Hi! Our survey crews map farmland, quarries and pipelines. A multicopter comes home after half an hour, and an ordinary plane needs a strip to land on. I'd like us to build our own VTOL fixed-wing survey drone: straight up, fly the map on the wing, straight down again on any fairly flat bit of ground. Think of about 150 a year.

It should fly for two hours on the wing at 20 m/s and carry up to 1 kg. The usual load is our mapping camera, looking straight down. It weighs 0.62 kg, and its body is 74 mm along the flight, 100 across and 50 high. The lens is 66 across and stands 40 out of the middle of the base, which has four M3 threads at 56 x 72. Our chargers and spares are all for 44.4 V, so please stay with that. Keep take-off mass to 14 kg and span to 2.8 m. It has to come apart for the vans with ordinary hand tools, with no piece over 1.8 m long.

The wing should stand 4 g in gusts. Crews work on 40 °C days, and a shower on the way home shouldn't end the flight. It should stand level by itself, without a cradle. And the crew must be able to stop every propeller, both at the aircraft and from the remote control, even if the autopilot has hung.

**Design reasoning**

## What 14 kg asks of rotors and wing

I size at the mass limit.

- **Hover:** 14 kg is 137 N, or 34 N a rotor. On four 468 mm discs (0.69 m²) the ideal power is 1,240 W; at 65% efficiency the shafts take 1,910 W.
- **Gust:** 4 g is 549 N, or 275 N a half wing, acting about 0.54 m out.
- **Touchdown at 3 g:** the bow takes 78% of it, 161 N a foot.
- **Energy:** two 6-cell 25 Ah packs in series give 44.4 V and 1,110 Wh.

## Who lifts, who pushes, who steers

| Choice | Taken | Alternative | Why it loses |
|---|---|---|---|
| Cruise drive | Separate tail pusher, 254 mm pitch | Tilt two lift rotors | At 155 mm pitch, 20 m/s already needs 7,740 rpm; the motor reaches 7,990 unloaded at 44.4 V |
| Lift rotors | Two booms under the wing | Four arms from the fuselage | Four loaded joints and lead joints instead of two |
| Tail | V-tail with fixed fin below | Tailplane, fin and rudder | Two elevator halves that come off and a rudder need three servos instead of two |
| Skins | Formed ASA sheet | Carbon and glass laminate | 24 skins a drone are 3,600 lay-ups a year, and carbon over the GNSS antenna blocks it. Laminate would be lighter and stiffer |

The rotors stand 854 mm apart along each boom. The rear discs begin at x 723 and the wing ends there at 718, so no disc blows on the wing. Their middle, x 530, is also the balance point: the batteries lie ahead of the wing and the camera under it.

The rotors hang below the booms, with their wake free. Their tips clear the ground by about 155 mm. Each thrust line leans 3° outward: 34 N x sin 3° x 0.427 m adds 0.77 N m of yaw to about the same from the rotor's own drag.

## A wing that comes off in pieces

An aluminium sleeve crosses the fuselage. The inner wings plug into it, and the outer wings plug into the inner spars just outside the booms. A 6 mm pin behind each spar takes torsion. Twelve bolts hold wings, booms and tail, and one in each boom also locks the outer wing. Keyed plugs join the leads; they float 0.4 mm a side, so spars and pins carry the load.

Bending at 4 g:

- **Inner spar, 21.94 x 18, at the sleeve's mouth:** 275 N x 0.42 m = 115 N m on 567 mm³, 203 MPa.
- **Joiner, 17.9 x 15, at its lock-bolt hole:** 156 N x 0.37 m, less 7 N m for the outer wing's own weight, is about 50 N m on 193 mm³, 260 MPa before the hole's own stress rise.
- **Outer spar, 12 x 10, where the joiner ends:** 92 N x 0.25 m = 23 N m on 88 mm³, 262 MPa.
- **Sleeve at its bolt holes:** 136 N m of lift, less some 35 for the weight of wing, boom and motors and 30 that the spar still carries, leaves about 70 N m; on 847 mm³ that is 83 MPa. The hole's edge sees some 250, and 6061-T6 yields near 276.

A boom's 18 x 16 tube carries 65 N at full throttle over 297 mm: 19 N m on 215 mm³, 90 MPa.

## Standing on three points

A bow of 5 mm 7075-T6 and the fin's tip stand on one plane. At the bow's screw holes, 161 N x 0.106 m = 17 N m on 106 mm³ gives 161 MPa, about a third of yield. The fin also steadies yaw, since panels at only 12° do little of that.

## Torque needed and torque there

| Axis | Needed | Available |
|---|---|---|
| Lift rotor | 477 W at about 5,800 rpm: 0.79 N m | 0.9 lasting, 1.8 peak |
| Pusher | 11.4 N x 20 m/s at 70%, about 5,500 rpm: 0.57 N m | 1.1 lasting, 2.2 peak |
| Aileron | 324 Pa (23 m/s) x 0.022 m² x 22 mm: 0.16 N m | 0.54 lasting, 1.07 peak |
| Ruddervator | 324 Pa x 0.012 m² x 22 mm: 0.09 N m | 0.40 lasting, 0.79 peak |

At 8,000 rpm on charged packs the rotors lift (8,000/5,800)² = 1.9 times 14 kg. All motors run in two ball bearings without gears. The surfaces turn on 2 mm steel wires in brass bushes.

## How the pieces are made at 150 a year

| Pieces | Material | Process | What it asks of the shape |
|---|---|---|---|
| Shells, hatches, wing, tail, boom and aileron skins | ASA | Formed in hollow tools, routed | Halves that leave the tool; strips or liners behind the main seams |
| Frames, trays, most ribs, webs | Plywood | Laser-cut, varnished | Flat, with tabs and slots |
| Tips, tail saddle, boom ribs, mounts, bay frames, ruddervators | PA12 | Sintered | No tools; brass bushes for the fits |
| Landing bow | Aluminium 7075-T6 | Cut, rolled | Wide bends |
| Sleeve | Aluminium 6061-T6 | Bent tube, reamed | One bend for the dihedral |
| Motor collar | Aluminium 6061-T6 | Turned, milled | Slots from the side |
| Controller covers, motor plates, camera carrier | Aluminium 6061-T6 | Laser-cut | Flat |
| Bushes | Brass C360 | Turned, reamed | Plain rings |
| Links, hinge wires | Stainless steel 304 | Laser-cut and reamed; cut wire | Flat or straight |
| Power board | FR4 | Etched, fitted | Flat |

Bought: motors, propellers, speed controllers, servos, batteries, carbon tubes, connectors, autopilot, radios and camera.

## Power, leads and the stop

A 200 A switch on the bridge over the camera feeds all five drives, whose joint peak is about 185 A. Releasing the arming button or using the remote's stop switch opens it without the autopilot. So does pressing the stop button on top of either wing tip, which takes two more cores through the wing joints. Resistors in each button let the switch tell a press from a cut or chafed lead: a bad lead keeps the switch from closing before take-off, but doesn't stop the drives in flight. If one fails in the air, only the other tip's button works after landing. The regulators for servos and autopilot stay live.

The lift controllers lie on aluminium covers in the inner wings, next to the booms, with a fan each side. The pusher's controller sits on a sled in the tail cone. Its leads lie in a wave, so collar, motor and controller draw out together after four screws.

## Order of assembly and service

1. Bond frames, trays and sleeve into a skeleton, and close both shells round it.
2. Bond on the root fairings and tail saddle.
3. Build each wing and tail frame, lay it in its lower skin, and close it.
4. Close the booms round their tubes and mounts, and screw in the motors from above.
5. Screw on the landing bow and the pusher, then fit electronics, camera and bridge through the hatches.
6. Bolt on inner wings, booms, outer wings and tail. Load the batteries; fit propellers last.

## Check against the brief

- **Payload 1 kg:** as open as the 14 kg below; at 4 g it presses on its carrier's four posts with 39 N. The camera's threads and lens fit the carrier's 56 x 72 holes and 68 mm opening. The corners of the camera's picture through the port are to be tested; if they darken, the port must widen.
- **44.4 V:** met on board, two 22.2 V packs in series. Open for chargers and spares: a 44.4 V charger needs a series lead with balance taps that isn't in the model, and a 44.4 V pack doesn't suit the two sockets. The crews must say what they have.
- **Two hours at 20 m/s:** likely, to be flown. At 11 kg, a glide ratio of 12 and 55% drive efficiency, cruise takes about 350 W with the electronics, or 700 Wh. Three minutes of hover take another 95. At the 12.4 kg I expect, it is 390 W and 110 Wh, 890 Wh in all. Packs of 20 Ah hold 888: just under two hours, with nothing left in reserve. The 25 Ah packs hold 1,110 and leave 220. At 1.9 kg each they need denser, dearer cells, about 290 Wh/kg, that still give 185 A. Even at 14 kg, cruise takes about 880 and hover 140; the 90 left hang on the guessed glide ratio and efficiency, which a flight must measure.
- **14 kg:** not shown yet, to be weighed. The budget is 11 kg, but solid sheet skins bring my estimate to 12.4 kg with the camera, or 12.8 with a full 1 kg on board. The energy reserve pays for it. The larger wing and taller legs called for below add some 0.6 kg: 13.4. The 0.6 kg left must also cover more wing for hot days, a thicker sleeve, stronger spars and any larger tail.
- **Span 2.8 m:** met, 2.50 m; the larger wing must keep within it too. **Longest piece 1.8 m:** met, 1.57 m from pitot to propeller shaft.
- **Hand tools:** met, hex keys of 2, 2.5 and 3 mm for hatch screws and the twelve bolts.
- **4 g:** not shown. Lift 26 mm further out adds 7 N m and brings the sleeve's hole edge to yield, so the larger wing needs a thicker sleeve. Then it is to be tested by loading a wing; watch the joiner's bolt hole first.
- **40 °C:** to be tested. I expect the lift controllers near 80 °C.
- **Shower:** to be tested. Hatches have foam seals, but link slots, air slots and the camera port are open, so the power board needs a protective lacquer first.
- **Stands level:** met on flat ground. An upright pusher blade clears it by only 8 mm, so grass will touch it. That falls short of "any fairly flat bit of ground": bow and fin must grow taller, by what trial landings in grass show, at some cost in weight.
- **Stop without the autopilot:** met, from the remote control and at the aircraft. The arming button cuts all five drives too, but the left rear rotor's disc passes about 130 mm from it, so nobody can reach it safely while that rotor turns. The stop buttons on the wing tips are 0.6 m outside the discs. They are only 0.27 m above the ground, so one has to crouch for them. A push of 122 N x 0.12 m / 1.06 m, about 14 N, tips the drone onto that wing and its rear rotor toward the ground, and less does while the rotors lift: the fingers must hold the wing tip from below while the thumb presses. That hazard stays open: the bow needs a wider track, or the tip a button that is pinched, not pushed.

Other trade-offs:

- Stall is near 17 m/s at 11 kg and 18 at 12.4, so 20 m/s leaves little margin. The wing must gain a third in area, forward and outward, to stall near 16.5 even at 14 kg and leave the usual fifth above that; 40 °C air makes it 17.2 and the margin 16%, so hot days call for over two fifths more area instead, and the true stall is to be found in the air. The added chord draws the lift ahead of the balance point: spars, tail and balance then need new sums.
- ASA grows in the sun: 30 K adds 2 mm over an outer wing's 715 mm skin, and its carbon spar doesn't follow. Whether the skin buckles or its bonds shear must be worked out; ribs and web may need elastic bonds.
- Play in bushes and links leaves the surfaces an estimated 0.6 to 0.7° loose; flutter must be worked out with it before flight.
- Hover torque at 14 kg is close to the motors' lasting rating; if they overheat on a bench at 40 °C, they must be larger.

I have yet to draw the taller legs, the larger wing, its thicker sleeve and the cure for the stop buttons' hazard into the model below. I won't release it without them.

design.py (build123d, millimetres) builds the pieces and their assembly, and ends with product, the parts list, where each made piece names the folder of its shop programs. Its other words: bodies: what moves as one, the first standing still; joins: how the copies of a body hold; joints: a tree, each at 0 in the pose drawn; loops: pins that close a linkage; cables: drawn only; order: each copy with the way it comes from, and how far; show: about six seconds of the product at work; yearly: how many are made in a year; spec: the ratings, loads, sizes and flows of such a product; drives: what moves each axis; tools: tool points with their payload; balances: it walks, flies, swims or balances. Part 1 of 5:

FILE: design.py
"""VTOL fixed-wing survey drone: four lift rotors under two booms, a tail pusher, a V-tail and a ventral fin."""

import math
from collections import namedtuple
from functools import cache

from build123d import *

# x runs aft from the nose, y to the right wing, z up from the ground. Sided pieces are drawn for the right side.

# ---------------------------------------------------------------- bonding and sheet
SEAM = 0.09  # half of the bond line between two half shells
BOND = 0.19  # bond line between a skin and what lies in it
ELASTIC_BOND, SEAT = 0.5, 50  # long nylon pieces grow more with heat than the skins: they seat over a short length, and lie in polyurethane elsewhere
GAP = 0.6  # round a hatch
# Each pair of half shells is closed in its two tools, over a strip that laps the seam from inside; all bonded faces are masked from paint
STRIP_WALL, STRIP_LAP, LINER_LAP, LINER_RING = 0.7, 10, 5, 4
PLY = 3
ROOT_PLY, RIB_TAB = 6, 3.5
# Sintered bores are no fits: reamed bushes are bonded into them, with their wire or pin in place to line them up
Bush = namedtuple("Bush", "pin d length play")
HINGE_BUSH, PIN_BUSH, TAIL_ROD_BUSH, TAIL_PIN_BUSH = Bush(2, 3, 3, 0.03), Bush(6, 7, 16, 0.05), Bush(8, 9, 8, 0.05), Bush(4, 5, 12, 0.05)
BUSH_BOND, BUSH_CHAMFER = 0.1, 0.2

# ---------------------------------------------------------------- fuselage
# x, half width, keel, crown, height of the widest line, fullness above and below it (2 is an ellipse)
FUSELAGE = [
    (0, 3.5, 190.5, 197.5, 194, 2, 2), (2, 7, 187, 200, 194, 2, 2), (7, 13, 181, 204.5, 194, 2, 2.1), (20, 25, 171, 214.5, 195, 2, 2.3),
    (50, 44, 157, 235, 198, 2, 2.6), (100, 66, 144, 262, 204, 2, 3), (160, 83, 136, 287, 212, 2, 3.3), (230, 93, 133, 305, 221, 2, 3.5),
    (320, 96, 132, 317, 229, 2, 3.7), (420, 93, 135, 320, 234, 2, 3.7), (520, 87, 137, 313, 234, 2, 3.7), (620, 80, 138, 300, 231, 2, 3.6),
    (700, 71, 140, 288, 226, 2, 3.3), (780, 61, 147, 277, 221, 2, 2.9), (880, 50, 159, 265, 216, 2, 2.4), (1000, 41, 169, 251, 212, 2, 2.1),
    (1130, 34, 177, 242, 211, 2, 2), (1260, 30, 181, 240, 211, 2, 2), (1340, 28.5, 182.5, 239.5, 211, 2, 2), (1450, 28.5, 182.5, 239.5, 211, 2, 2)]
FUSELAGE_KNOTS = (60, 210, 410, 640, 860, 1100, 1450)  # where its stretches end
SHELL_WALL = 1.5
SHELL_ROOM = SHELL_WALL + BOND
NOSE_JOINT, TAIL_END = 14, 1368
BELLY_DRAFT = 0.025  # a flat belly rises this much from the seam, so that it leaves its mould
PITOT_Z, PITOT_D, PITOT_OUT, PITOT_IN = 194, 6, 117, 43
# z, leading edge, trailing edge, half thickness
FIN = [(0, 1366, 1391, 1.6), (4, 1347, 1390, 2.4), (12, 1329, 1387.5, 3.4), (22, 1316, 1384.5, 4), (48, 1289, 1376, 5), (81, 1260, 1366, 6),
       (131, 1217, 1350.5, 7.5), (155, 1196, 1344, 8.3), (170, 1181, 1345, 9.5), (181, 1165, 1351, 11.5), (198, 1133, 1362, 16)]
FIN_EDGE = 1.1  # half thickness of the trailing edge
SHOE_TOP = 14  # the fin's tip is a wear shoe
FIN_STRUT = [(1228, 196), (1228, 168), (1342, 8), (1352, 8), (1258, 168), (1262, 196)]
# A hatch is what lies above a plane: its place, length, where its rim starts and opens, and x of its screws
Hatch = namedtuple("Hatch", "place length rim opens screws")
BATTERY_HATCH = Hatch(Pos(76, 0, 255), 323, 8, 38, (106, 393))
AVIONICS_HATCH = Hatch(Pos(440, 0, 284) * Rot(0, 4, 0), 290, -12, 14, (449, 724))
RIM_WALL, RIM_LIP, RIM_LAND, RIM_BOW, RIM_BOSS = 1.5, 6, 8, 12, 9
HATCH_SEAL, SEAL_BED = 2, SHELL_WALL + 1.5  # the foam, and how deep under the outside its bed lies
VENT_X, VENT_Z, VENT_SIZE, VENT_FLOOR = 958, 215, (62, 20), -33  # the opening in the left side
AERIAL = (416, -7)
AERIAL_TOP, AERIAL_D = 344, 4
SWITCH_AT, SWITCH_D, SWITCH_PAD = (978, VENT_Z), 8, -39  # the button stands on the raised rear end of that opening's floor
TAIL_WAY = ((1264, 256), (64, 40))  # the opening for the tail's leads and its saddle's key
TAIL_KEY, TAIL_KEY_HALF, TAIL_KEY_Z = (1238, 1258), 9, (231, 235)  # it is halved into the tail frame: its ends, half width, foot and shoulder
CORNER = 1.6  # inside corners of routed openings

# Frames, trays and what stands on them
NOSE_FRAME_X, GEAR_FRAME_X, CAMERA_FRAME_X, WING_FRAME_X, REAR_FRAME_X, CONE_FRAME_X, TAIL_FRAME_X = 182, 366, 428, 556, 748, 1010, 1250
FLOOR_Z, SHELF_Z, DECK_Z, BRIDGE_Z = 152, 214, 202, 262
FLOOR_HALF, DECK_HALF, BRIDGE_HALF, WIDE_TAB, TAB, NARROW_TAB, FRAME_TOP = 66, 52, 48, 84, 40, 16, 244
LONGERON_Y, LONGERON_Z, LONGERON_D = 17, 198, 8
BATTERY = (195, 62, 76)
BATTERY_X, BATTERY_SIDE = NOSE_FRAME_X + PLY + 0.2, BATTERY[1] + 0.3
BATTERY_PAD, PAD_SQUEEZE = 10, 1  # the foam takes up packs to 5 longer
STOP_AT, STOP_SIZE, STOP_TAB = (BATTERY_X + BATTERY[0] + BATTERY_PAD - PAD_SQUEEZE, 49), (26, 22), 12
STRAP_X, STRAP_WIDTH, STRAP_THICK = (235, 300), 20, 1.5
CAMERA_X, CAMERA_BODY, LENS_D, LENS_LENGTH = 476, (74, 100, 50), 66, 40
CAMERA_POSTS = [(x, y) for x in (-16, 16) for y in (-57, 57)]
CAMERA_SCREWS = [(x, y) for x in (-28, 28) for y in (-36, 36)]
POST_HEIGHT, CARRIER_THICK = 40, 2  # the lens stands 8 above the port's ring
PORT_D, PORT_RING_D, PORT_BORE, PORT_TOP, PORT_SEAL_Z = 66, 73, 63.6, 147.5, 144.8
PORT_MOUTH, CAP_PLAY, CAP_NOTCH = (139, 143), 0.3, 16  # the lead-in of 17 degrees runs between these heights
SEAL_BORE, SEAL_CORD, SEAL_GROOVE, SEAL_DETENT = 60, 2.5, 3.4, 0.25  # sponge, squeezed 28% on its way in and 18% in the detent: about 20 N by hand
CARRIER_Z = FLOOR_Z + PLY + POST_HEIGHT
BOARD_X, BOARD_SIZE, BOARD_THICK, BOARD_POST = 610, (84, 84), 2, 10
BOARD_HOLES = [(x, y) for x in (-37, 37) for y in (-37, 37)]
BOARD_Z = DECK_Z + PLY + BOARD_POST
# The middle of each terminal on the power board, and the step from there to its plus pole
BOARD_PORTS = {"battery": ((-24, -7), (0, -9)), "pusher": ((33, 0), (0, 7)), "right wing": ((0.5, 35), (5.5, 0)), "left wing": ((0.5, -35), (5.5, 0)),
               "servo regulator": ((23, 37), (2.5, 0)), "autopilot regulator": ((23, -37), (2.5, 0)), "avionics feed": ((35, -23), (0, -2.5)), "sense": ((-35, 16), (0, 2.5))}
WIRE_HOLES = {"battery": 6, "pusher": 4.4, "right wing": 5.5, "left wing": 5.5}
AUTOPILOT_X, AUTOPILOT, DAMPER_HEIGHT = 704, (70, 44, 20), 5
DAMPERS = [(x, y) for x in (-27, 27) for y in (-15, 15)]
REGULATOR, REGULATOR_AT = (45, 20, 10), (692, 38)
RADIO, RADIO_X = (28, 55, 12), 538
RECEIVER, RECEIVER_AT = (32, 20, 9), (160, 34)
AIRSPEED, AIRSPEED_AT = (24, 18, 10), (160, -34)
GNSS_X, GNSS_D, GNSS_HEIGHT = 152, 44, 16
# On the bridge over the camera: the packs' sockets, whose plugs stand free in the battery hatch, the main fuse and the drives' switch
Module = namedtuple("Module", "at size screws")
MAIN_SOCKET = Module((399, 34), (22, 36, 17), ((6, -10), (6, 10)))
MAIN_FUSE = Module((447, 0), (24, 70, 20), ((0, -14), (0, 14)))
DRIVE_SWITCH = Module((502, -22), (56, 40, 18), ((-20, 0), (20, 0)))
MAIN_PLUG_LENGTH, MAIN_PLUG_NOSE, MAIN_POLE, MODULE_THREAD = 26, (11, 32, 13), 9, 6
CONTROLLER, CONTROLLER_FINS = (26, 56, 10), 8

# ---------------------------------------------------------------- landing bow
BOW_THICK, BOW_TOP, BOW_FLAT, BOW_CORNER = 5, 142, 56, 4
BOW_BENDS = ((40, 42), (190, 33))  # inside radius and angle of the shoulder, and of the leg below it
BOW_ROOT, BOW_FOOT = (329, 359), (286, 308)  # front and back edge
BOW_PLAY, GEAR_BLOCK_HALF = 0.5, 72
BOW_SCREWS = [(350, y) for y in (-45, -15, 15, 45)]  # in one row, so that no section loses more than one plain hole
BOW_ARCS = [(radius + BOW_THICK / 2) * math.radians(angle) for radius, angle in BOW_BENDS]

# The strips behind the fuselage's seam: from, to, and 0 on the keel or 1 on the crown; the last two hold the cone frame between them
SEAM_STRIPS = {"front keel": (40, BOW_ROOT[0] - 6.5, 0), "middle keel": (GEAR_FRAME_X + 0.3, CAMERA_X - PORT_RING_D / 2 - 0.5, 0),
               "rear keel": (CAMERA_X + PORT_RING_D / 2 + 0.5, 1165, 0), "nose": (NOSE_JOINT + 10, 82, 1),
               "back": (REAR_FRAME_X + PLY + 0.2, CONE_FRAME_X - 0.2, 1), "cone": (CONE_FRAME_X + PLY + 0.2, TAIL_WAY[0][0] - TAIL_WAY[1][0] / 2, 1)}
FIN_STRIP = (24, 170)  # its foot and top

# ---------------------------------------------------------------- wing and tail
# A panel is ruled between two stations (y, leading edge, trailing edge); its section is a NACA four-digit one with a blunt edge.
Panel = namedtuple("Panel", "root tip thickness camber edge wall")
WING_PANEL = Panel((80, -114, 186), (1140, -3, 145), 0.13, 0.035, 0.8, 1.05)
TAIL_PANEL = Panel((30, -72, 120), (343, 53, 158), 0.12, 0, 0.6, 0.85)
DIHEDRAL, INCIDENCE, TAIL_DIHEDRAL = 1.4, 1.1, 12
WING_X, WING_Z = 545, 228.5
ROLLED = Pos(WING_X, 0, WING_Z) * Rot(DIHEDRAL, 0, 0)
PITCH = Rot(0, INCIDENCE, 0)
WING = ROLLED * PITCH
TAIL = Pos(1225, 0, 244) * Rot(TAIL_DIHEDRAL, 0, 0)
WING_ROOT, WING_SPLIT, WING_END = 120, 425, WING_PANEL.tip[0]
TAIL_ROOT, TAIL_TIP = 28, TAIL_PANEL.tip[0]
JOINT = 0.1  # half of the gap at a field joint
FILLET_RISE, FILLET_RUN = 15, 24  # of the wing's root
# y, leading edge, trailing edge, rise, roll of the section
WING_TIP = [(1140, -3, 145, 0, 0), (1170, 1, 144, 0.3, 2), (1198, 10, 144, 2.5, 12), (1222, 30, 149, 10, 30), (1238, 66, 158, 24, 44), (1247, 112, 165, 34, 49), (1252, 150, 169, 39, 50)]
TIP_BUTTON = (50, 1166, 14.3)  # the stop button's seat in the upper face of each wing tip, 0.6 m outside the rotors' discs
TAIL_TIP_ROWS = [(343, 53, 158, 0, 0), (358, 62, 162, 1, 8), (373, 82, 169, 6, 22), (386, 123, 175, 14, 35), (392, 153, 179, 18.5, 40), (395, 173, 182, 21, 42)]
TAIL_SADDLE = [(1112, 3, 228, 238, 232, 2, 2), (1128, 11, 224, 245, 232, 2, 2), (1150, 19, 218, 254, 232, 2.4, 2), (1200, 23, 216, 261, 232, 3, 2),
               (1270, 23, 216, 259, 232, 3, 2), (1325, 22, 216, 254, 232, 3, 2), (1345, 18, 218, 252, 232, 3, 2), (1353, 10, 222, 250, 232, 3, 2), (1356, 3, 226, 248, 232, 3, 2)]

# Spars, pins, ribs and plugs: (x, z) in the section
SPAR, SPAR_D, SPAR_BORE, SPAR_START = (-4, 6.5), 21.94, 18, 8
JOINER_D, JOINER_BORE, JOINER_SPAN = 17.9, 15, (275, 706)
OUTER_SPAR, OUTER_SPAR_D, OUTER_SPAR_SPAN = (22, 4), 12, (562, 1152)
PIN, PIN_D, ROOT_PIN_SPAN, OUTER_PIN_SPAN = (84, 7), PIN_BUSH.pin, (98, 193), (400, 570)
PLUG = (44, 9)
WING_PLUG, BOOM_PLUG, SERVO_PLUG = (38, 12), (36, 12), (12, 6)
PLUG_DEPTH, PLUG_NOSE, PLUG_FLANGE, PLUG_RIM = 10, 8, 1, 1.5
PLUG_FLOAT, PLUG_BARB = 0.4, 0.6  # each plug snaps into its rib and floats there, so that spars, pins and bolts alone carry the joint
INNER_RIBS, OUTER_RIBS = (188, 247), (565, 700, 915, 1030)
BOOM_RIB_START = 388
SLEEVE_D, SLEEVE_WALL, SLEEVE_BORE, SLEEVE_BEND = 27, 2.6, 22, 110
WING_BOLT_Y, WING_BOLT_HOLE = 45, 4.2
BOLT_WASHER = (4.3, 12, 1)  # under each M4 head on nylon: 10 MPa at 0.8 N m
SPAR_AT = (PITCH * Pos(SPAR[0], 0, SPAR[1])).position
SPAR_FRAME = ROLLED * Pos(SPAR_AT)
SLEEVE = Pos(WING_X + SPAR_AT.X, 0, WING_Z + SPAR_AT.Z / math.cos(math.radians(DIHEDRAL)))
CLAMP_TOP, CLAMP_BOTTOM, CLAMP_WIDTH, SLEEVE_BOSS = 17, -23, 24, 31
TAIL_ROD, TAIL_ROD_D, TAIL_ROD_SPAN = (19, 0), TAIL_ROD_BUSH.pin, (4, 192)
TAIL_PIN, TAIL_PIN_D, TAIL_PIN_SPAN = (-35, 0), TAIL_PIN_BUSH.pin, (12, 46)
TAIL_PLUG, TAIL_SCREW_Y, TAIL_SCREW_SEAT, TAIL_INSERT_TOP = (46, 0), 16, 3.2, -6  # the screw's head bears on a flat of the rod, and draws it tight into its bushes
TAIL_RIBS = (108, 187, 268)

# Control surfaces: the hinge line from (x, y) to (x, y), how far the fixed skin ends and the web lies ahead of it, and the throw
Surface = namedtuple("Surface", "panel inner outer overhang web throw")
AILERON = Surface(WING_PANEL, (110.5, 637), (110.5, WING_END), 4.5, 11, 20)
RUDDERVATOR = Surface(TAIL_PANEL, (66.5, 48), (134, TAIL_TIP), 3.6, 9.5, 25)
END_GAP, SURFACE_WALL, HINGE_D, HINGE_BORE, HINGE_SEAT, WIRE_POINT = 1, 0.8, HINGE_BUSH.pin, 2.5, 7, 0.5
AILERON_RIB, HORN_RIB, HINGE_RIB, WIRE_GRIP, WIRE_WAY = 5, 14, 10, 5, 4.5
# The third hinge of each surface, under its horn
EYE_D, EYE_THICK, EYE_SLOT, EYE_FOOT, NOSE_SLOT_END = 5.2, 3, 4, (1.5, 20, 7), -2.6
# Recessed covers: the surface whose hinge two of their edges follow, centre and size
Bay = namedtuple("Bay", "surface centre size")
CONTROLLER_BAY = Bay(AILERON, (39.5, 308.5), (65, 89))
AILERON_BAY = Bay(AILERON, (57, 821.5), (48, 41))
TAIL_BAY = Bay(RUDDERVATOR, (52, 154), (39, 43))
RECESS, COVER_THICK, LEDGE, FLANGE_TOP = 1.8, 0.8, 2.5, 4.2
COVER_SCREWS, CONTROLLER_X = [(x, y) for x in (-27, 27) for y in (-39, 39)], (-14, 14)
# A fan on the rib beside the controllers draws air from the fuselage through the wing's root and blows it along their fins
FAN, FAN_AT, AIR_WAY, LEAD_HOLES = (25, 25, 10), (39.5, 9), (-80, -26), (((17.5, 4), (14, 7)), ((64, 5), (18, 7)))
AIR_SLOT = (4, 66)  # it leaves along the rear wall of the cover's recess; at 9 W each the controllers settle about 40 K above the day's air
# A servo's bay, case, distance between its screws, crank, horn, the forward lean of these two, and the link's slot in the upper skin
Servo = namedtuple("Servo", "bay size screws crank horn crank_lean horn_lean slot")
WING_SERVO = Servo(AILERON_BAY, (30, 24, 10), 36.5, 7.5, 11.5, 5, 12, 32)
TAIL_SERVO = Servo(TAIL_BAY, (22, 22, 8), 27.5, 6, 9.5, 7, 9, 28)
SERVO_Y, LUG, PILOT = 9, 2, 1.7
LINK_Y, LINK_THICK, LINK_EYE, LINK_PIN, LINK_PLAY, HORN_WIDTH = 14, 1.5, 2.3, 2, 0.03, 6

# ---------------------------------------------------------------- booms and rotors
BOOM_Y, FRONT_ROTOR_X, REAR_ROTOR_X = 405, 103, 957
BOOM_MIDDLE = (FRONT_ROTOR_X + REAR_ROTOR_X) / 2
BOOM_TOP = WING_Z + BOOM_Y * math.sin(math.radians(DIHEDRAL))
WING_TO_BOOM = Pos(WING_X, -BOOM_Y, BOOM_TOP)
BOOM = ROLLED * WING_TO_BOOM.inverse()
BOOM_ARM = [(31, 1.5, 187.5, 190.5, 189, 2, 2), (32, 4, 186, 192.5, 189, 2, 2), (35, 8.5, 183.5, 195.5, 189.5, 2, 2), (48, 19, 179.5, 202, 191, 2, 2),
            (72, 30, 177, 209.5, 193, 2, 2), (103, 36, 176.5, 215, 196, 2, 2), (135, 31.5, 180.5, 216.5, 198.5, 2, 2), (165, 21, 187, 215.5, 201, 2, 2),
            (195, 14.5, 190.5, 216, 203.5, 2, 2), (240, 12.8, 193.5, 218.5, 206, 2, 2), (300, 12.7, 196.7, 221.8, 209.3, 2, 2)]
BOOM_SADDLE = [(420, 12.5, 203, 228.5, 216, 2, 2), (445, 12.5, 203.5, 232, 217, 2.3, 2), (462, 12.5, 203.5, 240, 217, 2.8, 2), (485, 12.5, 203.5, 248, 217, 3.5, 2),
               (590, 12.5, 203.5, 250, 217, 4, 2), (640, 12.5, 202.5, 249, 216, 4, 2), (695, 12.5, 200, 244, 213, 3.5, 2), (718, 12.5, 199, 234, 212, 2.7, 2), (738, 12.5, 198, 225.5, 211, 2.2, 2)]
BOOM_ROWS = BOOM_ARM + BOOM_SADDLE + [(2 * BOOM_MIDDLE - x, *rest) for x, *rest in BOOM_ARM[::-1]]
BOOM_KNOTS, BOOM_STRAIGHTS = (31, 240, 420, 485, 590, 640, 760, 820, 1029), (240, 485, 590, 760)  # where its stretches start, and the straight ones
BOOM_WALL = 1.05
POD_OPENING = ((69, 177), (103, 188), (137, 180.5))  # its edge, seen from the side
ARM_Z, ARM_SLOPE, ARM_D, ARM_BORE, ARM_START = 198, 3.3, 18, 16, 45  # the tube in each arm, from the rotor's axis
FRONT_ARM_END, REAR_ARM_END, MOUNT_END = 372, 322, 85
SADDLE_SPAN = (400, 712)
BOOM_BOLTS = (-45, 68, 118)  # from the wing's datum
BOLT_GRIP, LOCK_BOLT_SEAT = 11.2, 20
BOOM_PLUG_X, LEAD_Z = 35, 215  # the motors' leads part between wing and boom
CANT, MOTOR_Z, ROTOR_ANGLE = 3, 204, 45
Motor = namedtuple("Motor", "d bell seat slots poles shaft bearing circle screw")
LIFT_MOTOR = Motor(56, 30, 33, 24, 28, 6, 13, 25, 3)
PUSHER_MOTOR = Motor(59, 27, 38, 12, 14, 8, 16, 30, 4)
MOTOR_BASE, BEARING_WIDTH, PLATE_THICK = 4, 5, 1.5
MOUNT_FLOOR, MOTOR_PLATE_D, SHAFT_ROOM = 2.5, 32, 10
PROPELLER_SCREWS = (-6, 6)
# diameter, pitch, hub diameter, hub thickness, bore, greatest chord
Propeller = namedtuple("Propeller", "d pitch hub thick bore chord")
LIFT_PROPELLER = Propeller(468, 155, 22, 7, 4, 40)
PUSHER_PROPELLER = Propeller(406, 254, 22, 10, 8, 37)
# share of the radius, of the greatest chord, and thickness over chord
BLADE = [(0.03, 0.4, 0.3), (0.08, 0.45, 0.28), (0.15, 0.68, 0.17), (0.24, 0.94, 0.11), (0.34, 1, 0.09), (0.55, 0.88, 0.08), (0.77, 0.66, 0.08), (0.93, 0.43, 0.08), (0.98, 0.31, 0.09), (1, 0.18, 0.12)]
THRUST_Z, COLLAR_D, COLLAR_LENGTH, SPIGOT_D, SPIGOT_LENGTH, COLLAR_BORE, FIREWALL = 211, 57, 19, 53.8, 14, 46, 4
COLLAR = Pos(TAIL_END, 0, THRUST_Z) * Rot(0, 90, 0)
COLLAR_SLOT_AT, COLLAR_SLOT, COLLAR_CUTTER, COLLAR_CUTTER_AT = 8, 7, 25, 33.5
COLLAR_SCREW_AT, SHAFT_HOLE = -7, 12
LEAD_NOTCH_AT, LEAD_NOTCH = 18, 10  # from this radius out through the rim of each motor's base and of the firewall
SLED_SPAN, SLED_FACE, SLED_WALL, SLED_EDGE = (-76, -4), -5.5, 2, 5  # along the collar, and across it


# ================================================================ plain solids and places
FLIP = Rot(180, 0, 0)


def block(x0, x1, y0, y1, z0, z1):
    return Solid.make_box(x1 - x0, y1 - y0, z1 - z0, Plane((x0, y0, z0)))


def post(d, z0, z1, x=0, y=0):
    """A cylinder along z."""
    return Solid.make_cylinder(d / 2, z1 - z0, Plane((x, y, z0)))


def spanwise(d, at, y0, y1):
    """A cylinder along y through the point (x, z) of a section."""
    return Solid.make_cylinder(d / 2, y1 - y0, Plane((at[0], y0, at[1]), x_dir=(1, 0, 0), z_dir=(0, 1, 0)))


def plan(at, size, radius):
    """A rounded rectangle about (x, y)."""
    face = Face.make_rect(*size, Plane((*at, 0)))
    return face.fillet_2d(radius, face.vertices()) if radius else face


def side_view(face):
    """A face drawn in (x, y), stood up in (x, z)."""
    return face.moved(Location(Plane.XZ))


def window(at, size, radius, y0, y1):
    """A rounded rectangle about (x, z), drawn out along y."""
    return Solid.extrude(side_view(plan(at, size, radius)).moved(Pos(0, y0, 0)), (0, y1 - y0, 0))


def through(face, way, reach=150):
    """A face drawn out both ways."""
    return Solid.extrude(face.moved(Pos(-reach * Vector(way))), 2 * reach * Vector(way))


def closed(curve, *corners):
    """A curve closed by straight lines from its end through the corners."""
    run = [curve @ 1, *corners, curve @ 0]
    return Wire([curve, *(Edge.make_line(a, b) for a, b in zip(run, run[1:]))])


def spline(points):
    return Edge.make_spline(points, parameters=list(range(len(points))))


def left(place):
    """The place on the left side that mirrors one on the right."""
    plane, flip = Plane(place), lambda v: (v.X, -v.Y, v.Z)
    return Location(Plane(flip(plane.origin), x_dir=flip(plane.x_dir), z_dir=flip(plane.z_dir)))


def both(*places):
    return [*places, *map(left, places)]


def both_turned(*places):
    """As both, for a piece that is turned over to serve on the left."""
    return [*places, *(left(place) * FLIP for place in places)]


def both_reversed(*places):
    """As both, for a piece that is turned end for end to serve on the left."""
    return [*places, *(left(place) * Rot(0, 0, 180) for place in places)]


def blend(rows, x):
    """The sizes at x, on smooth curves through the rows that never overshoot them."""
    k = max(0, min(len(rows) - 2, sum(row[0] <= x for row in rows) - 1))
    step = lambda i: rows[i + 1][0] - rows[i][0]
    rate = lambda i, c: (rows[i + 1][c] - rows[i][c]) / step(i)

    def slope(i, c):
        if i in (0, len(rows) - 1):
            return rate(min(i, len(rows) - 2), c)
        a, b = rate(i - 1, c), rate(i, c)
        mean = (a * step(i) + b * step(i - 1)) / (step(i - 1) + step(i))
        return math.copysign(min(abs(mean), 3 * abs(a), 3 * abs(b)), a) if a * b > 0 else 0

    t, h = (x - rows[k][0]) / step(k), step(k)
    return [(1 + 2 * t) * (1 - t) ** 2 * rows[k][c] + t * (1 - t) ** 2 * h * slope(k, c) + t * t * (3 - 2 * t) * rows[k + 1][c] + t * t * (t - 1) * h * slope(k + 1, c)
            for c in range(1, len(rows[0]))]


def stations(a, b, count):
    """Places from a to b that lie closer toward both ends."""
    return [a + (b - a) * (0.2 * k / (count - 1) + 0.4 * (1 - math.cos(math.pi * k / (count - 1)))) for k in range(count)]


def sunk(surface, station, t, depth, axis):
    """The point of surface(station, t) moved within its station's plane until it lies depth under the surface."""
    point = surface(station, t)
    if not depth:
        return point
    along = surface(station + 0.05, t) - surface(station - 0.05, t)
    across = surface(station, min(t + 1e-4, 1)) - surface(station, max(t - 1e-4, 0))
    inward = along.cross(across).normalized()
    inward -= axis * inward.dot(axis)
    return point + inward * (depth / inward.dot(inward))


# ================================================================ fuselage, boom and fin surfaces
def hull_point(rows, x, t, depth=0):
    """On the right half of a body through rows; t runs from 0 at the keel to 1 at the crown."""

    def surface(x, t):
        half, keel, crown, mid, above, below = blend(rows, x)
        c, s = math.sin(math.pi * t), abs(math.cos(math.pi * t))
        n = above if t > 0.5 else below
        k = (c**n + s**n) ** (-1 / n)
        y = (half - SEAM) * c * k
        high = crown - mid if t > 0.5 else keel - mid + BELLY_DRAFT * y * min(n - 2, 1)
        return Vector(x, SEAM + y, mid + high * s * k)

    point = sunk(surface, x, t, depth, Vector(1, 0, 0))
    return Vector(x, 0 if depth else SEAM, point.Z) if t in (0, 1) else point


def hull_line(rows, x, depth=0, count=20):
    return [hull_point(rows, x, k / count, depth) for k in range(count + 1)]


def half_section(points, past):
    """A half outline closed along the seam, or past it with draft."""
    a, b = points[0], points[-1]
    out = (b - a).normalized() * (0.06 * past)
    return closed(spline(points), *([b + out - Vector(0, past, 0), a - out - Vector(0, past, 0)] if past else []))


def whole_section(points):
    """Both halves as one curve from the keel round to the keel."""
    ring = [Vector(p.X, p.Y * (0 < k < len(points) - 1), p.Z) for k, p in enumerate(points)]
    return Wire([spline(ring + [Vector(p.X, -p.Y, p.Z) for p in ring[-2::-1]])])


def lofted(runs):
    """One solid from runs of sections, each of which starts with the last section of the run before."""
    faces = [face for run in runs for face in Shell.make_loft(run, ruled=len(run) == 2).faces()]
    return Solid(Shell([*faces, Face(runs[0][0]), Face(runs[-1][-1])])).fix()


def hull(rows, x0, x1, count, depth=0):
    return Solid.make_loft([whole_section(hull_line(rows, x, depth)) for x in stations(x0, x1, count)])


@cache
def fuselage(depth=0):
    return hull(FUSELAGE, 3 * max(depth, 0), FUSELAGE[-1][0], 48, depth)


@cache
def half_fuselage(depth=0, past=0):
    knots = [3 * depth, *FUSELAGE_KNOTS]
    return lofted([[half_section(hull_line(FUSELAGE, x, depth), past) for x in stations(a, b, 11)] for a, b in zip(knots, knots[1:])])


def boom_runs(depth):
    """x of the sections of each stretch of the boom."""
    knots = [BOOM_KNOTS[0] + depth, *BOOM_KNOTS[1:-1], BOOM_KNOTS[-1] - depth]
    return [[a, b] if a in BOOM_STRAIGHTS else stations(a, b, 6 + round((b - a) / 10)) for a, b in zip(knots, knots[1:])]


def boom_stations(depth):
    return [x for run in boom_runs(depth) for x in run[:-1]] + [BOOM_KNOTS[-1] - depth]


@cache
def boom_room(bond=BOND):
    depth = BOOM_WALL + bond
    return Solid.make_loft([whole_section(hull_line(BOOM_ROWS, x, depth, 14)) for x in boom_stations(depth)[4:-4]], ruled=True)


def half_boom(past=0):
    return lofted([[half_section(hull_line(BOOM_ROWS, x, 0, 14), past) for x in run] for run in boom_runs(0)])


def half_boom_hollow():
    return Solid.make_loft([half_section(hull_line(BOOM_ROWS, x, BOOM_WALL, 14), 1) for x in boom_stations(BOOM_WALL)], ruled=True)


def crown_at(x, depth=0):
    """The place on the fuselage's spine at x, with z square to the skin."""
    p, q = hull_point(FUSELAGE, x, 1), hull_point(FUSELAGE, x + 0.1, 1)
    return Pos(x, 0, p.Z) * Rot(0, -math.degrees(math.atan2(q.Z - p.Z, 0.1)), 0) * Pos(0, 0, -depth)


def fuselage_side(x, z):
    """How far the fuselage's skin lies from the middle at (x, z)."""
    half, keel, crown, mid, above, below = blend(FUSELAGE, x)
    n, high = (above, crown - mid) if z > mid else (below, mid - keel)
    return half * (1 - (abs(z - mid) / high) ** n) ** (1 / n)


def naca(u):
    """Half thickness over thickness, and camber over its greatest value, at the share u of the chord."""
    return 5 * (0.2969 * u**0.5 - 0.126 * u - 0.3516 * u**2 + 0.2843 * u**3 - 0.1036 * u**4), (0.8 * u - u * u) / 0.16 if u < 0.4 else (0.2 + 0.8 * u - u * u) / 0.36


def fin_line(z, depth=0):
    def surface(z, t):
        lead, trail, half = blend(FIN, z)
        return Vector(lead + (trail - lead) * t * t, SEAM + 2 * half * naca(t * t)[0] + FIN_EDGE * t * t, z)

    points = [sunk(surface, z, k / 14, -depth, Vector(0, 0, 1)) for k in range(15)]
    return [Vector(points[0].X, 0 if depth else SEAM, z), *points[1:]]


def half_fin(z0, z1, depth=0, past=0):
    sections = []
    for z in stations(z0, z1, 18):
        points = fin_line(z, depth)
        a, b = points[0], points[-1]
        sections.append(closed(spline(points), Vector(b.X + 0.06 * past, SEAM - past, z), *([Vector(a.X - 0.06 * past, SEAM - past, z)] if past else [])))
    return Solid.make_loft(sections)


# ================================================================ wing and tail surfaces
def edges_at(panel, y):
    """Leading and trailing edge at y."""
    share = (y - panel.root[0]) / (panel.tip[0] - panel.root[0])
    return [a + (b - a) * share for a, b in zip(panel.root[1:], panel.tip[1:])]


def foil_point(panel, lead, trail, t, side, depth=0):
    """(x, z) on the upper (side 1) or lower (side -1) face of a section; t runs from its nose to its tail."""

    def at(t):
        half, camber = naca(t * t)
        return Vector(lead + (trail - lead) * t * t, (trail - lead) * (panel.camber * camber + side * panel.thickness * half) + side * (panel.edge * t * t + SEAM))

    way = (at(min(t + 1e-4, 1)) - at(max(t - 1e-4, 0))).normalized() if t else Vector(0, side)
    point = at(t) + Vector(way.Y, -way.X) * (side * depth)
    return point.X, point.Y


def skin_height(panel, x, y, side, depth=0):
    lead, trail = edges_at(panel, y)
    return foil_point(panel, lead, trail, math.sqrt((x - lead) / (trail - lead)), side, depth)[1]


def foil_ring(panel, lead, trail, depth=0, share=1.0):
    """(x, z) from the lower trailing edge round the nose to the upper one, over a share of the chord."""
    lower, upper = ([foil_point(panel, lead, trail, math.sqrt(share) * k / 16, side, depth) for k in range(17)] for side in (-1, 1))
    return lower[:0:-1] + [(upper[0][0], 0)] + upper[1:]


def foil(panel, y, depth=0, share=1.0, at=None):
    """The section at y as a closed wire, which may be laid at another y."""
    return closed(spline([Vector(x, y if at is None else at, z) for x, z in foil_ring(panel, *edges_at(panel, y), depth, share)]))


def panel_body(panel, y0, y1, depth=0, share=1.0):
    return Solid.make_loft([foil(panel, y, depth, share) for y in (y0, y1)], ruled=True)


def panel_room(panel, y0, y1):
    """What the bonded skins leave free."""
    return panel_body(panel, y0, y1, panel.wall + BOND, 0.95)


def half_panel(panel, y0, y1, side, depth=0, past=0):
    sections = []
    for y in (y0, y1):
        points = [Vector(x, y, z) for x, z in (foil_point(panel, *edges_at(panel, y), k / 16, side, depth) for k in range(17))]
        a, b, z = points[0], points[-1], side * (SEAM - past)
        sections.append(closed(spline(points), Vector(b.X + 0.06 * past, y, z), *([Vector(a.X - 0.06 * past, y, z)] if past else [])))
    return Solid.make_loft(sections, ruled=True)


def tip_body(panel, rows, y0, y1, depth=0, share=1.0):
    """A raked tip that rolls upward."""
    sections = []
    for y in stations(y0, y1, 14):
        lead, trail, rise, roll = blend(rows, y)
        lead += 2 * depth
        plane = Plane((0, y, rise), x_dir=(1, 0, 0), z_dir=(0, -math.cos(math.radians(roll)), -math.sin(math.radians(roll))))
        sections.append(closed(spline([plane.from_local_coords(p) for p in foil_ring(panel, lead, trail, depth, share)])))
    return Solid.make_loft(sections)


def root_fillet(hollow=False):
    """The wing's root as it flares into the fuselage's side, in the wing's frame; or the room inside it."""
    depth, share, flare, y_end = (1.5, 0.88, 0.4 * FILLET_RISE, WING_ROOT - 3) if hollow else (0, 1, FILLET_RISE, WING_ROOT - JOINT)

    def ring(angle):
        rise, points = flare * (1 - math.cos(angle)), []
        for k, (x, z) in enumerate(foil_ring(WING_PANEL, *edges_at(WING_PANEL, y_end - FILLET_RUN * math.sin(angle)), depth - rise, share)):
            aft = (k - 16) / 16  # toward the trailing edge the flare turns from up and down to aft
            x, z = x + 0.8 * rise * aft**6, z - 0.85 * rise * math.copysign(aft**4, aft)
            on_wing = (WING * Pos(x, y_end - FILLET_RUN, z)).position
            foot = fuselage_side(on_wing.X, on_wing.Z) + 1.8
            points.append(Vector(x, y_end + (foot - y_end) * math.sin(angle), z))
        return points

    rings = [ring(math.radians(angle)) for angle in range(0, 85, 14)]
    wires = [closed(spline(points)) for points in rings + [[Vector(p.X, 30 - hollow, p.Z) for p in rings[-1]]]]
    return lofted([wires[:-1], wires[-2:]])


def blade(propeller):
    sections = []
    for r in stations(BLADE[0][0], 1, 18):
        chord, thickness = blend(BLADE, r)
        chord, radius = chord * propeller.chord, r * propeller.d / 2
        twist = math.degrees(math.atan(propeller.pitch / (2 * math.pi * radius))) * min(1, (r / 0.25) ** 1.6)
        section = Panel(None, None, thickness, 0.03, 0.2, 0)
        place = Plane(Pos(radius, 0, -0.02 * chord) * Rot(twist, 0, 0))
        ring = foil_ring(section, -0.45 * chord, 0.55 * chord)[::2]
        sections.append(closed(spline([place.from_local_coords((0, -x, z)) for x, z in ring])))
    return Solid.make_loft(sections)


def bow_place(run):
    """On the underside of the landing bow's right leg, at a distance along it from the end of its flat."""
    place = Pos(0, BOW_FLAT, BOW_TOP - BOW_THICK)
    for (radius, angle), arc in zip(BOW_BENDS, BOW_ARCS):
        place, run = place * Pos(0, 0, -radius) * Rot(-angle * min(run / arc, 1), 0, 0) * Pos(0, 0, radius), max(run - arc, 0)
    return place * Pos(0, run, 0)


BOW_LEG = sum(BOW_ARCS) + bow_place(sum(BOW_ARCS)).position.Z / math.sin(math.radians(sum(angle for _, angle in BOW_BENDS)))  # down to the ground


def bow_section(run):
    share = max(run - BOW_ARCS[0], 0) / (BOW_LEG - BOW_ARCS[0])  # the legs sweep forward below the shoulder
    x0, x1 = (a + (b - a) * share for a, b in zip(BOW_ROOT, BOW_FOOT))
    return Wire.make_polygon([(x0, 0, 0), (x1, 0, 0), (x1, 0, BOW_THICK), (x0, 0, BOW_THICK)]).moved(bow_place(run))


# ================================================================ hinges, bays and linkages, in their panel's frame
def hinge_point(surface, x, y):
    return Vector(x, y, sum(skin_height(surface.panel, x, y, side) for side in (1, -1)) / 2)


def hinge_length(surface):
    return (hinge_point(surface, *surface.outer) - hinge_point(surface, *surface.inner)).length


def hinge(surface):
    """At the hinge's inner end: y along it, x toward the trailing edge."""
    start = hinge_point(surface, *surface.inner)
    along = (hinge_point(surface, *surface.outer) - start).normalized()
    up = (Vector(edges_at(surface.panel, start.Y)[1], start.Y, 0) - start).cross(along).normalized()
    return Location(Plane(start, x_dir=along.cross(up), z_dir=up))


def surface_sizes(surface, run):
    """Nose radius and chord behind the hinge, at a distance along it."""
    panel, ends = surface.panel, (surface.inner, surface.outer)
    radii = [(skin_height(panel, *end, 1) - skin_height(panel, *end, -1)) / 2 - 0.2 for end in ends]
    a, b = ((hinge(surface).inverse() * Pos(edges_at(panel, y)[1], y, 0)).position for _, y in ends)
    return radii[0] + (radii[1] - radii[0]) * run / hinge_length(surface), a.X + (b.X - a.X) * (run - a.Y) / (b.Y - a.Y)


def surface_section(surface, run, depth=0, past=None, at=None):
    """A round nose and a straight wedge; with past, only the upper half."""
    radius, chord = surface_sizes(surface, run)
    edge, y = surface.panel.edge + SEAM, run if at is None else at
    lean = math.atan2(edge, chord) + math.acos(radius / math.hypot(chord, edge))
    r = radius - depth
    end = chord if past is not None or depth <= 0 else (r - 0.7 * math.sin(lean)) / math.cos(lean)
    tail = Vector(end, y, (r - end * math.cos(lean)) / math.sin(lean))
    on_nose = lambda angle: Vector(r * math.cos(angle), y, r * math.sin(angle))
    if past is None:
        return closed(Edge.make_three_point_arc(on_nose(-lean), on_nose(math.pi), on_nose(lean)), tail, Vector(end, y, -tail.Z))
    start = on_nose(math.pi - math.asin(SEAM / r))
    below = [Vector(end + 0.06 * past, y, SEAM - past), *([Vector(start.X - 0.06 * past, y, SEAM - past)] if past else [])]
    return closed(Edge.make_three_point_arc(start, on_nose(2.2), on_nose(lean)), tail, *below)


def surface_body(surface, run0, run1, depth=0, past=None):
    return Solid.make_loft([surface_section(surface, run, depth, past) for run in (run0, run1)], ruled=True)


def bay_place(bay):
    """On the lower skin at the middle of a cover: y along the hinge, z into the panel."""
    panel, (x, y), along = bay.surface.panel, bay.centre, Plane(hinge(bay.surface)).y_dir
    on_skin = lambda d: Vector(x + d * along.Y, y - d * along.X, skin_height(panel, x + d * along.Y, y - d * along.X, -1))
    up = (on_skin(15) - on_skin(-15)).cross(along).normalized()
    return Location(Plane(on_skin(0), x_dir=along.cross(up), z_dir=up))


def cover_outline(bay, grow=0):
    along = Plane(hinge(bay.surface)).y_dir
    a, b = Vector(along.Y, along.X) * (bay.size[0] / 2 + grow / along.Y), Vector(0, (bay.size[1] / 2 + grow) / along.Y)
    face = Face(Wire.make_polygon([a + b, b - a, -a - b, a - b]))
    return face.fillet_2d(max(3 + grow, 1), face.vertices())


def cover_prism(bay, grow, z0, z1):
    return Solid.extrude(cover_outline(bay, grow).moved(Pos(0, 0, z0)), (0, 0, z1 - z0))


def servo_offset(servo):
    """From the middle of the case to its output."""
    return (servo.size[0] - servo.size[2]) / 2 - 1


def servo_place(servo):
    return bay_place(servo.bay) * Pos(servo_offset(servo), SERVO_Y, RECESS + COVER_THICK + 0.3 + servo.size[2] / 2)


def crank_place(servo):
    return servo_place(servo) * Rot(0, -servo.crank_lean, 0)


def crank_pin(servo):
    return (crank_place(servo) * Pos(0, LINK_Y - SERVO_Y, servo.crank)).position


def horn_run(servo):
    return (hinge(servo.bay.surface).inverse() * Pos(crank_pin(servo))).position.Y


def horn_eye(servo):
    lean = math.radians(servo.horn_lean)
    return -servo.horn * math.sin(lean), servo.horn * math.cos(lean)


def horn_pin(servo):
    x, z = horn_eye(servo)
    return hinge(servo.bay.surface) * Pos(x, horn_run(servo), z)


def link_length(servo):
    return (horn_pin(servo).position - crank_pin(servo)).length


def link_place(servo):
    way = (horn_pin(servo).position - crank_pin(servo)).normalized()
    return Location(Plane(crank_pin(servo), x_dir=way, z_dir=way.cross(Plane(hinge(servo.bay.surface)).y_dir)))


def web_ends(surface, y0, y1):
    (xa, ya), (xb, yb) = surface.inner, surface.outer
    slope = (xb - xa) / (yb - ya)
    return [Vector(xa + slope * (y - ya) - surface.web * math.hypot(1, slope), y, 0) for y in (y0, y1)]


def web_place(surface, y0, y1):
    a, b = web_ends(surface, y0, y1)
    return Location(Plane(a, x_dir=b - a, z_dir=(0, 0, 1)))


INNER_WEB = (AILERON, WING_ROOT + JOINT + ROOT_PLY + 0.1, BOOM_RIB_START - 0.1)
MIDDLE_WEB = (AILERON, WING_SPLIT + JOINT + ROOT_PLY + 0.1, AILERON.inner[1] - HINGE_RIB - 0.1)
OUTER_WEB = (AILERON, AILERON.inner[1] + 0.1, WING_END - HINGE_SEAT - 0.2)
TAIL_WEB = (RUDDERVATOR, RUDDERVATOR.inner[1] + 0.5, TAIL_TIP - HINGE_SEAT - 0.6)
AILERON_RIBS = (END_GAP + AILERON_RIB / 2, horn_run(WING_SERVO), hinge_length(AILERON) - END_GAP - AILERON_RIB / 2)
# Each hinge wire stands out of its panel's root, where pliers draw it; the next panel keeps it in
AILERON_WIRE = (WING_SPLIT - WIRE_GRIP - AILERON.inner[1], hinge_length(AILERON) + HINGE_SEAT)
TAIL_WIRE = (TAIL_ROOT - WIRE_GRIP - RUDDERVATOR.inner[1], hinge_length(RUDDERVATOR) + HINGE_SEAT)
RUDDERVATOR_SLOT = (horn_run(TAIL_SERVO) - EYE_SLOT / 2 - 2, horn_run(TAIL_SERVO) + EYE_SLOT / 2)  # wider inboard, since the surface slides on straight from aft
AILERON_SLOT = (AILERON_RIBS[1] - EYE_SLOT / 2, AILERON_RIBS[1] + EYE_SLOT / 2)
# The strips behind the leading edges: panel, from and to
EDGE_STRIPS = {"inner": (WING_PANEL, INNER_WEB[1] + 2, INNER_WEB[2] - 1), "outer": (WING_PANEL, MIDDLE_WEB[1] + 2, OUTER_WEB[2] - 1), "tail": (TAIL_PANEL, TAIL_WEB[1] + 5, TAIL_WEB[2] - 1)}
Bushes = namedtuple("Bushes", "rib inner before eye after outer tip")


def hinge_bushes(servo, slot, sunk_by=0):
    """Where each bush starts along a hinge: in the fixed rib, the surface's inner end, round and in the eye, in the outer end and in the tip."""
    length, bush = hinge_length(servo.bay.surface), HINGE_BUSH.length
    return Bushes(-bush - sunk_by, END_GAP + sunk_by, slot[0] - bush, horn_run(servo) - bush / 2, slot[1], length - END_GAP - sunk_by - bush, length + JOINT + sunk_by)


AILERON_BUSHES, TAIL_BUSHES = hinge_bushes(WING_SERVO, AILERON_SLOT), hinge_bushes(TAIL_SERVO, RUDDERVATOR_SLOT, 0.5)
TAIL_ROD_BUSHES = (TAIL_ROD_SPAN[0], TAIL_ROOT - JOINT - TAIL_ROD_BUSH.length)


def edge_place(panel, y0, y1):
    """On the leading edge at y0, with y along it."""
    a, b = (Vector(edges_at(panel, y)[0], y) for y in (y0, y1))
    return Location(Plane(a, x_dir=(b.Y - a.Y, a.X - b.X, 0), z_dir=(0, 0, 1)))


def wire_at(surface, y):
    """(x, z) where the hinge wire passes the section at y."""
    line = Plane(hinge(surface))
    at = line.origin + line.y_dir * ((y - line.origin.Y) / line.y_dir.Y)
    return at.X, at.Z


def eye_place(servo):
    """On the hinge under the horn, square to the web."""
    line = Plane(hinge(servo.bay.surface) * Pos(0, horn_run(servo), 0))
    return Location(Plane(line.origin, x_dir=(line.y_dir.Y, -line.y_dir.X, 0), z_dir=(0, 0, 1)))


def boom_face(x):
    """Height of the wing's underside over the boom, in the wing's rolled frame."""
    return skin_height(WING_PANEL, x, BOOM_Y, -1) - x * math.tan(math.radians(INCIDENCE))


# Each boom bolt's x and the height of its head's seat, in the wing's rolled frame; the last one also locks the outer wing
BOOM_BOLT_SEATS = [(x, boom_face(x) + BOLT_GRIP) for x in BOOM_BOLTS] + [(SPAR_AT.X, LOCK_BOLT_SEAT)]
BOOM_JOINT = Pos(BOOM_PLUG_X, BOOM_Y, boom_face(BOOM_PLUG_X) + 1.7) * Rot(90, 0, 0)  # the boom's connector, with y upward

# ================================================================ places of the rotors
FRONT_POD = BOOM * Pos(FRONT_ROTOR_X, 0, 0)
REAR_POD = BOOM * Pos(REAR_ROTOR_X, 0, 0) * Rot(0, 0, 180)
MOTOR_SEAT = Pos(0, 0, MOTOR_Z) * Rot(180 - CANT - DIHEDRAL, 0, 0)
MOTORS = both(FRONT_POD * MOTOR_SEAT, REAR_POD * left(MOTOR_SEAT))  # front right, rear right, front left, rear left
ROTORS = both(MOTORS[0] * Rot(0, 0, -ROTOR_ANGLE), MOTORS[1] * Rot(0, 0, ROTOR_ANGLE))
LIFT_HUB = Pos(0, 0, LIFT_MOTOR.seat + LIFT_PROPELLER.thick / 2) * FLIP
PUSHER = COLLAR * Pos(0, 0, COLLAR_LENGTH)
PUSHER_HUB = PUSHER * Pos(0, 0, PUSHER_MOTOR.seat + PUSHER_PROPELLER.thick / 2) * FLIP
ARM = Pos(0, 0, ARM_Z) * Rot(0, 90 - ARM_SLOPE, 0)  # z runs along an arm's tube, in its pod's frame


def motor_screws(motor):
    return [(motor.circle / 2 * math.cos(a), motor.circle / 2 * math.sin(a)) for a in (math.radians(45 + 90 * k) for k in range(4))]


COLLAR_SCREWS = [COLLAR * Pos(0, 0, COLLAR_SCREW_AT) * Rot(0, 0, 45 + 90 * k) * Rot(0, 90, 0) * Pos(0, 0, COLLAR_D / 2) for k in range(4)]
HATCH_SCREWS = [crown_at(x) for hatch in (BATTERY_HATCH, AVIONICS_HATCH) for x in hatch.screws]


# ================================================================ fuselage
def shell_openings(hand):
    """What is routed out of a fuselage shell from the side, in (x, z)."""
    sleeve, plug, air = ((WING * Pos(x, 85, z)).position for x, z in (SPAR, PLUG, (sum(AIR_WAY) / 2, SPAR[1])))
    openings = [side_view(plan((hatch.length / 2, 50), (hatch.length, 100), CORNER)).moved(hatch.place) for hatch in (BATTERY_HATCH, AVIONICS_HATCH)]
    openings += [side_view(Face(Wire.make_circle(SLEEVE_BOSS / 2 + 0.5, Plane((sleeve.X, sleeve.Z))))), *(side_view(plan((at.X, at.Z), (40, 18), 6)) for at in (plug, air)), side_view(plan(*TAIL_WAY, 9))]
    return openings + [side_view(plan((VENT_X, VENT_Z), VENT_SIZE, 3))] * (hand < 0)


def bow_channel():
    return block(BOW_ROOT[0] - BOW_PLAY, BOW_ROOT[1] + BOW_PLAY, -120, 120, 100, BOW_TOP)


@cache
def bare_shell():
    with BuildPart() as shell:
        add(half_fuselage())
        add(half_fin(SHOE_TOP - 2, FIN[-1][0]))
        add(half_fuselage(SHELL_WALL, 1), mode=Mode.SUBTRACT)
        add(half_fin(SHOE_TOP - 3, FIN[-1][0] - 1, SHELL_WALL, 2), mode=Mode.SUBTRACT)
        add([block(-10, NOSE_JOINT + JOINT, -10, 120, 100, 300), block(TAIL_END - JOINT, 1500, -10, 120, 165, 300), block(1200, 1500, -10, 120, 0, SHOE_TOP + JOINT)], mode=Mode.SUBTRACT)
    return shell.part


def fuselage_shell(hand):
    with BuildPart() as shell:
        add(bare_shell() if hand > 0 else bare_shell().mirror(Plane.XZ))
        add([through(face, (0, 1, 0)) for face in shell_openings(hand)], mode=Mode.SUBTRACT)
        add([bow_channel(), post(PORT_D, 100, FLOOR_Z, CAMERA_X)], mode=Mode.SUBTRACT)  # the bow's channel, and the camera's port
        add([post(3.4, -4, 2).moved(place) for place in COLLAR_SCREWS if place.position.Y * hand > 0], mode=Mode.SUBTRACT)
        if hand < 0:
            add(post(AERIAL_D + 0.2, 300, AERIAL_TOP, *AERIAL), mode=Mode.SUBTRACT)
    return shell.part


def make_right_shell():
    return fuselage_shell(1)


def make_left_shell():
    return fuselage_shell(-1)

def hatch_cover(hatch):
    own = hatch.place.inverse()
    with BuildPart() as cover:
        add(block(GAP, hatch.length - GAP, -120, 120, GAP, 100))
        add(fuselage().moved(own), mode=Mode.INTERSECT)
        add(fuselage(SHELL_WALL).moved(own), mode=Mode.SUBTRACT)
        add([post(3.4, -4, 2).moved(own * crown_at(x)) for x in hatch.screws], mode=Mode.SUBTRACT)
    return cover.part


def make_battery_hatch():
    return hatch_cover(BATTERY_HATCH)


def make_avionics_hatch():
    return hatch_cover(AVIONICS_HATCH)


def hatch_opening(hatch):
    return block(hatch.opens, hatch.length - RIM_BOW, -130, 130, RIM_LIP, 110)


def seal_band(hatch, grow=0):
    return block(hatch.opens - RIM_BOW - grow, hatch.length - GAP + grow, -125, 125, GAP - grow, 105)


def hatch_rim(hatch):
    """Bonded under the edge of the opening; its lip steps in to bed the hatch's seal."""
    own = hatch.place.inverse()
    with BuildPart() as rim:
        add(block(hatch.rim, hatch.length + RIM_BOW, -120, 120, -RIM_LAND, 100))
        add(seal_band(hatch, 0.2), mode=Mode.SUBTRACT)
        add(fuselage(SHELL_WALL + ELASTIC_BOND).moved(own), mode=Mode.INTERSECT)
        add(block((hatch.length - SEAT) / 2, (hatch.length + SEAT) / 2, -120, 120, 1 - RIM_LAND, 0) & fuselage(SHELL_ROOM).moved(own))
        add(fuselage(SHELL_WALL + ELASTIC_BOND + RIM_WALL).moved(own), mode=Mode.SUBTRACT)
        add(((seal_band(hatch, 2) - hatch_opening(hatch)) & fuselage(SEAL_BED).moved(own)) - fuselage(SEAL_BED + RIM_WALL).moved(own))
        add([post(RIM_BOSS, -9, 0).moved(own * crown_at(x)) & fuselage(SHELL_ROOM).moved(own) for x in hatch.screws])
        add([post(4, -10, 0).moved(own * crown_at(x)) for x in hatch.screws], mode=Mode.SUBTRACT)
    return rim.part


def make_battery_hatch_rim():
    return hatch_rim(BATTERY_HATCH)


def make_avionics_hatch_rim():
    return hatch_rim(AVIONICS_HATCH)


def hatch_seal(hatch):
    """Foam tape on the rim's lip, all round the opening"""
    own = hatch.place.inverse()
    with BuildPart() as seal:
        add(seal_band(hatch) - hatch_opening(hatch))
        add(fuselage(SEAL_BED - HATCH_SEAL).moved(own), mode=Mode.INTERSECT)
        add(fuselage(SEAL_BED).moved(own), mode=Mode.SUBTRACT)
        add([post(RIM_BOSS + 0.2, -9, 0).moved(own * crown_at(x)) for x in hatch.screws], mode=Mode.SUBTRACT)
    return seal.part


def seam_strip(name):
    x0, x1, crown = SEAM_STRIPS[name]
    with BuildPart() as strip:
        add(block(x0, x1, -STRIP_LAP, STRIP_LAP, *((200, 330) if crown else (120, 200))))
        add(fuselage(SHELL_ROOM), mode=Mode.INTERSECT)
        add(fuselage(SHELL_ROOM + STRIP_WALL), mode=Mode.SUBTRACT)
    return strip.part


def make_front_keel_strip():
    return seam_strip("front keel")


def make_middle_keel_strip():
    return seam_strip("middle keel")


def make_rear_keel_strip():
    return seam_strip("rear keel")


def make_nose_strip():
    return seam_strip("nose")


def make_back_strip():
    return seam_strip("back")


def make_cone_strip():
    return seam_strip("cone")


def make_fin_strip():
    """Fills the fin's leading edge behind its seam."""
    sections = []
    for z in stations(*FIN_STRIP, 12):
        side = fin_line(z, SHELL_ROOM)[3:7]
        mirrored = [Vector(p.X, -p.Y, z) for p in side[::-1]]
        sections.append(Wire([spline(side), Edge.make_line(side[-1], mirrored[0]), spline(mirrored), Edge.make_line(mirrored[-1], side[0])]))
    with BuildPart() as strip:
        add(Solid.make_loft(sections))
    return strip.part


def make_nose_cap():
    with BuildPart() as cap:
        add(hull(FUSELAGE, 0, NOSE_JOINT - 0.05, 8))
        add(hull(FUSELAGE, NOSE_JOINT - 1, NOSE_JOINT + 9, 4, SHELL_ROOM + 0.05))
        with BuildSketch(Plane.YZ.offset(NOSE_JOINT)):
            with Locations((0, PITOT_Z)):
                Circle(15)
                Circle(6, mode=Mode.SUBTRACT)
        extrude(amount=10, mode=Mode.SUBTRACT)
        add(Solid.make_cylinder(PITOT_D / 2 + 0.05, 40, Plane((-2, 0, PITOT_Z), z_dir=(1, 0, 0))), mode=Mode.SUBTRACT)
    return cap.part


def make_fin_shoe():
    sections = []
    for z in stations(0, SHOE_TOP - 0.05, 6):
        side = fin_line(z)
        sections.append(closed(spline([*side[:0:-1], Vector(side[0].X, 0, z), *(Vector(p.X, -p.Y, z) for p in side[1:])])))
    with BuildPart() as shoe:
        add(Solid.make_loft(sections))
        (x0, z), (x1, _) = FIN_STRUT[2:4]
        with BuildSketch(Plane.XZ):
            Polygon((x0 - 0.2, z), (x1 + 0.2, z), (x1 + 0.2, SHOE_TOP), (x0 - 4.5, SHOE_TOP), align=None)
        extrude(amount=PLY / 2 + 0.1, both=True, mode=Mode.SUBTRACT)
    return shoe.part


def make_vent_panel():
    """The recess in the left side: cooling air goes in through its slots, and it carries the arming button."""
    length, height = VENT_SIZE
    with BuildPart() as panel:
        add(window((VENT_X, VENT_Z), (length + 8, height + 8), 6, -70, VENT_FLOOR + 1.6))
        add(fuselage(SHELL_ROOM), mode=Mode.INTERSECT)
        add([window((VENT_X, VENT_Z), VENT_SIZE, 3, -80, SWITCH_PAD), window((VENT_X - 10, VENT_Z), (length - 20, height), 3, -80, VENT_FLOOR)], mode=Mode.SUBTRACT)
        add([window((VENT_X - 17, VENT_Z + z), (20, 6), 1.5, -80, 0) for z in (-4.5, 4.5)], mode=Mode.SUBTRACT)
        add(spanwise(SWITCH_D + 0.1, SWITCH_AT, -80, 0), mode=Mode.SUBTRACT)
    return panel.part


def make_port_ring():
    with BuildPart() as ring:
        with BuildSketch(Plane.XZ.shift_origin((CAMERA_X, 0, 0))):
            mouth, bore, ledge, outer = PORT_D / 2, PORT_BORE / 2, SEAL_BORE / 2 - 0.5, PORT_RING_D / 2
            Polygon((mouth, 125), (outer, 125), (outer, PORT_TOP + 1.5), (ledge, PORT_TOP + 1.5), (ledge, PORT_TOP), (bore, PORT_TOP), (bore, PORT_MOUTH[1]), (mouth, PORT_MOUTH[0]), align=None)
        revolve(axis=Axis((CAMERA_X, 0, 0), (0, 0, 1)))
        add(fuselage(SHELL_ROOM), mode=Mode.INTERSECT)
        add(post(PORT_BORE + 2 * SEAL_DETENT, PORT_SEAL_Z - 0.6, PORT_SEAL_Z + 1.2, CAMERA_X), mode=Mode.SUBTRACT)  # the cap's seal snaps into this groove
    return ring.part


def make_port_cap():
    """Closes the belly under the lens on the ground; for flight, finger and thumb draw it out by its two notches"""
    with BuildPart() as cap:
        with BuildSketch(Plane.XZ.shift_origin((CAMERA_X, 0, 0))):
            rim, outer, root = PORT_D / 2 - CAP_PLAY, PORT_BORE / 2 - CAP_PLAY, SEAL_BORE / 2
            low, high = PORT_SEAL_Z - SEAL_GROOVE / 2, PORT_SEAL_Z + SEAL_GROOVE / 2
            Polygon((0, 125), (rim, 125), (rim, PORT_MOUTH[0]), (outer, low), (root, low), (root, high), (outer, high), (outer, PORT_TOP - 0.3), (outer - 0.3, PORT_TOP),
                    (root - 1.5, PORT_TOP), (root - 1.5, low), (root - 9, low), (root - 9, PORT_MOUTH[0]), (0, PORT_MOUTH[0]), align=None)
        revolve(axis=Axis((CAMERA_X, 0, 0), (0, 0, 1)))
        add(fuselage(), mode=Mode.INTERSECT)
        for place in (Pos(CAMERA_X, 0, 0), Pos(CAMERA_X, 0, 0) * Rot(0, 0, 180)):
            add([block(rim - reach, rim + 1, -CAP_NOTCH / 2, CAP_NOTCH / 2, z, low - 1.2).moved(place) for reach, z in ((7, 125), (9.5, PORT_MOUTH[0] - 1))], mode=Mode.SUBTRACT)
    return cap.part
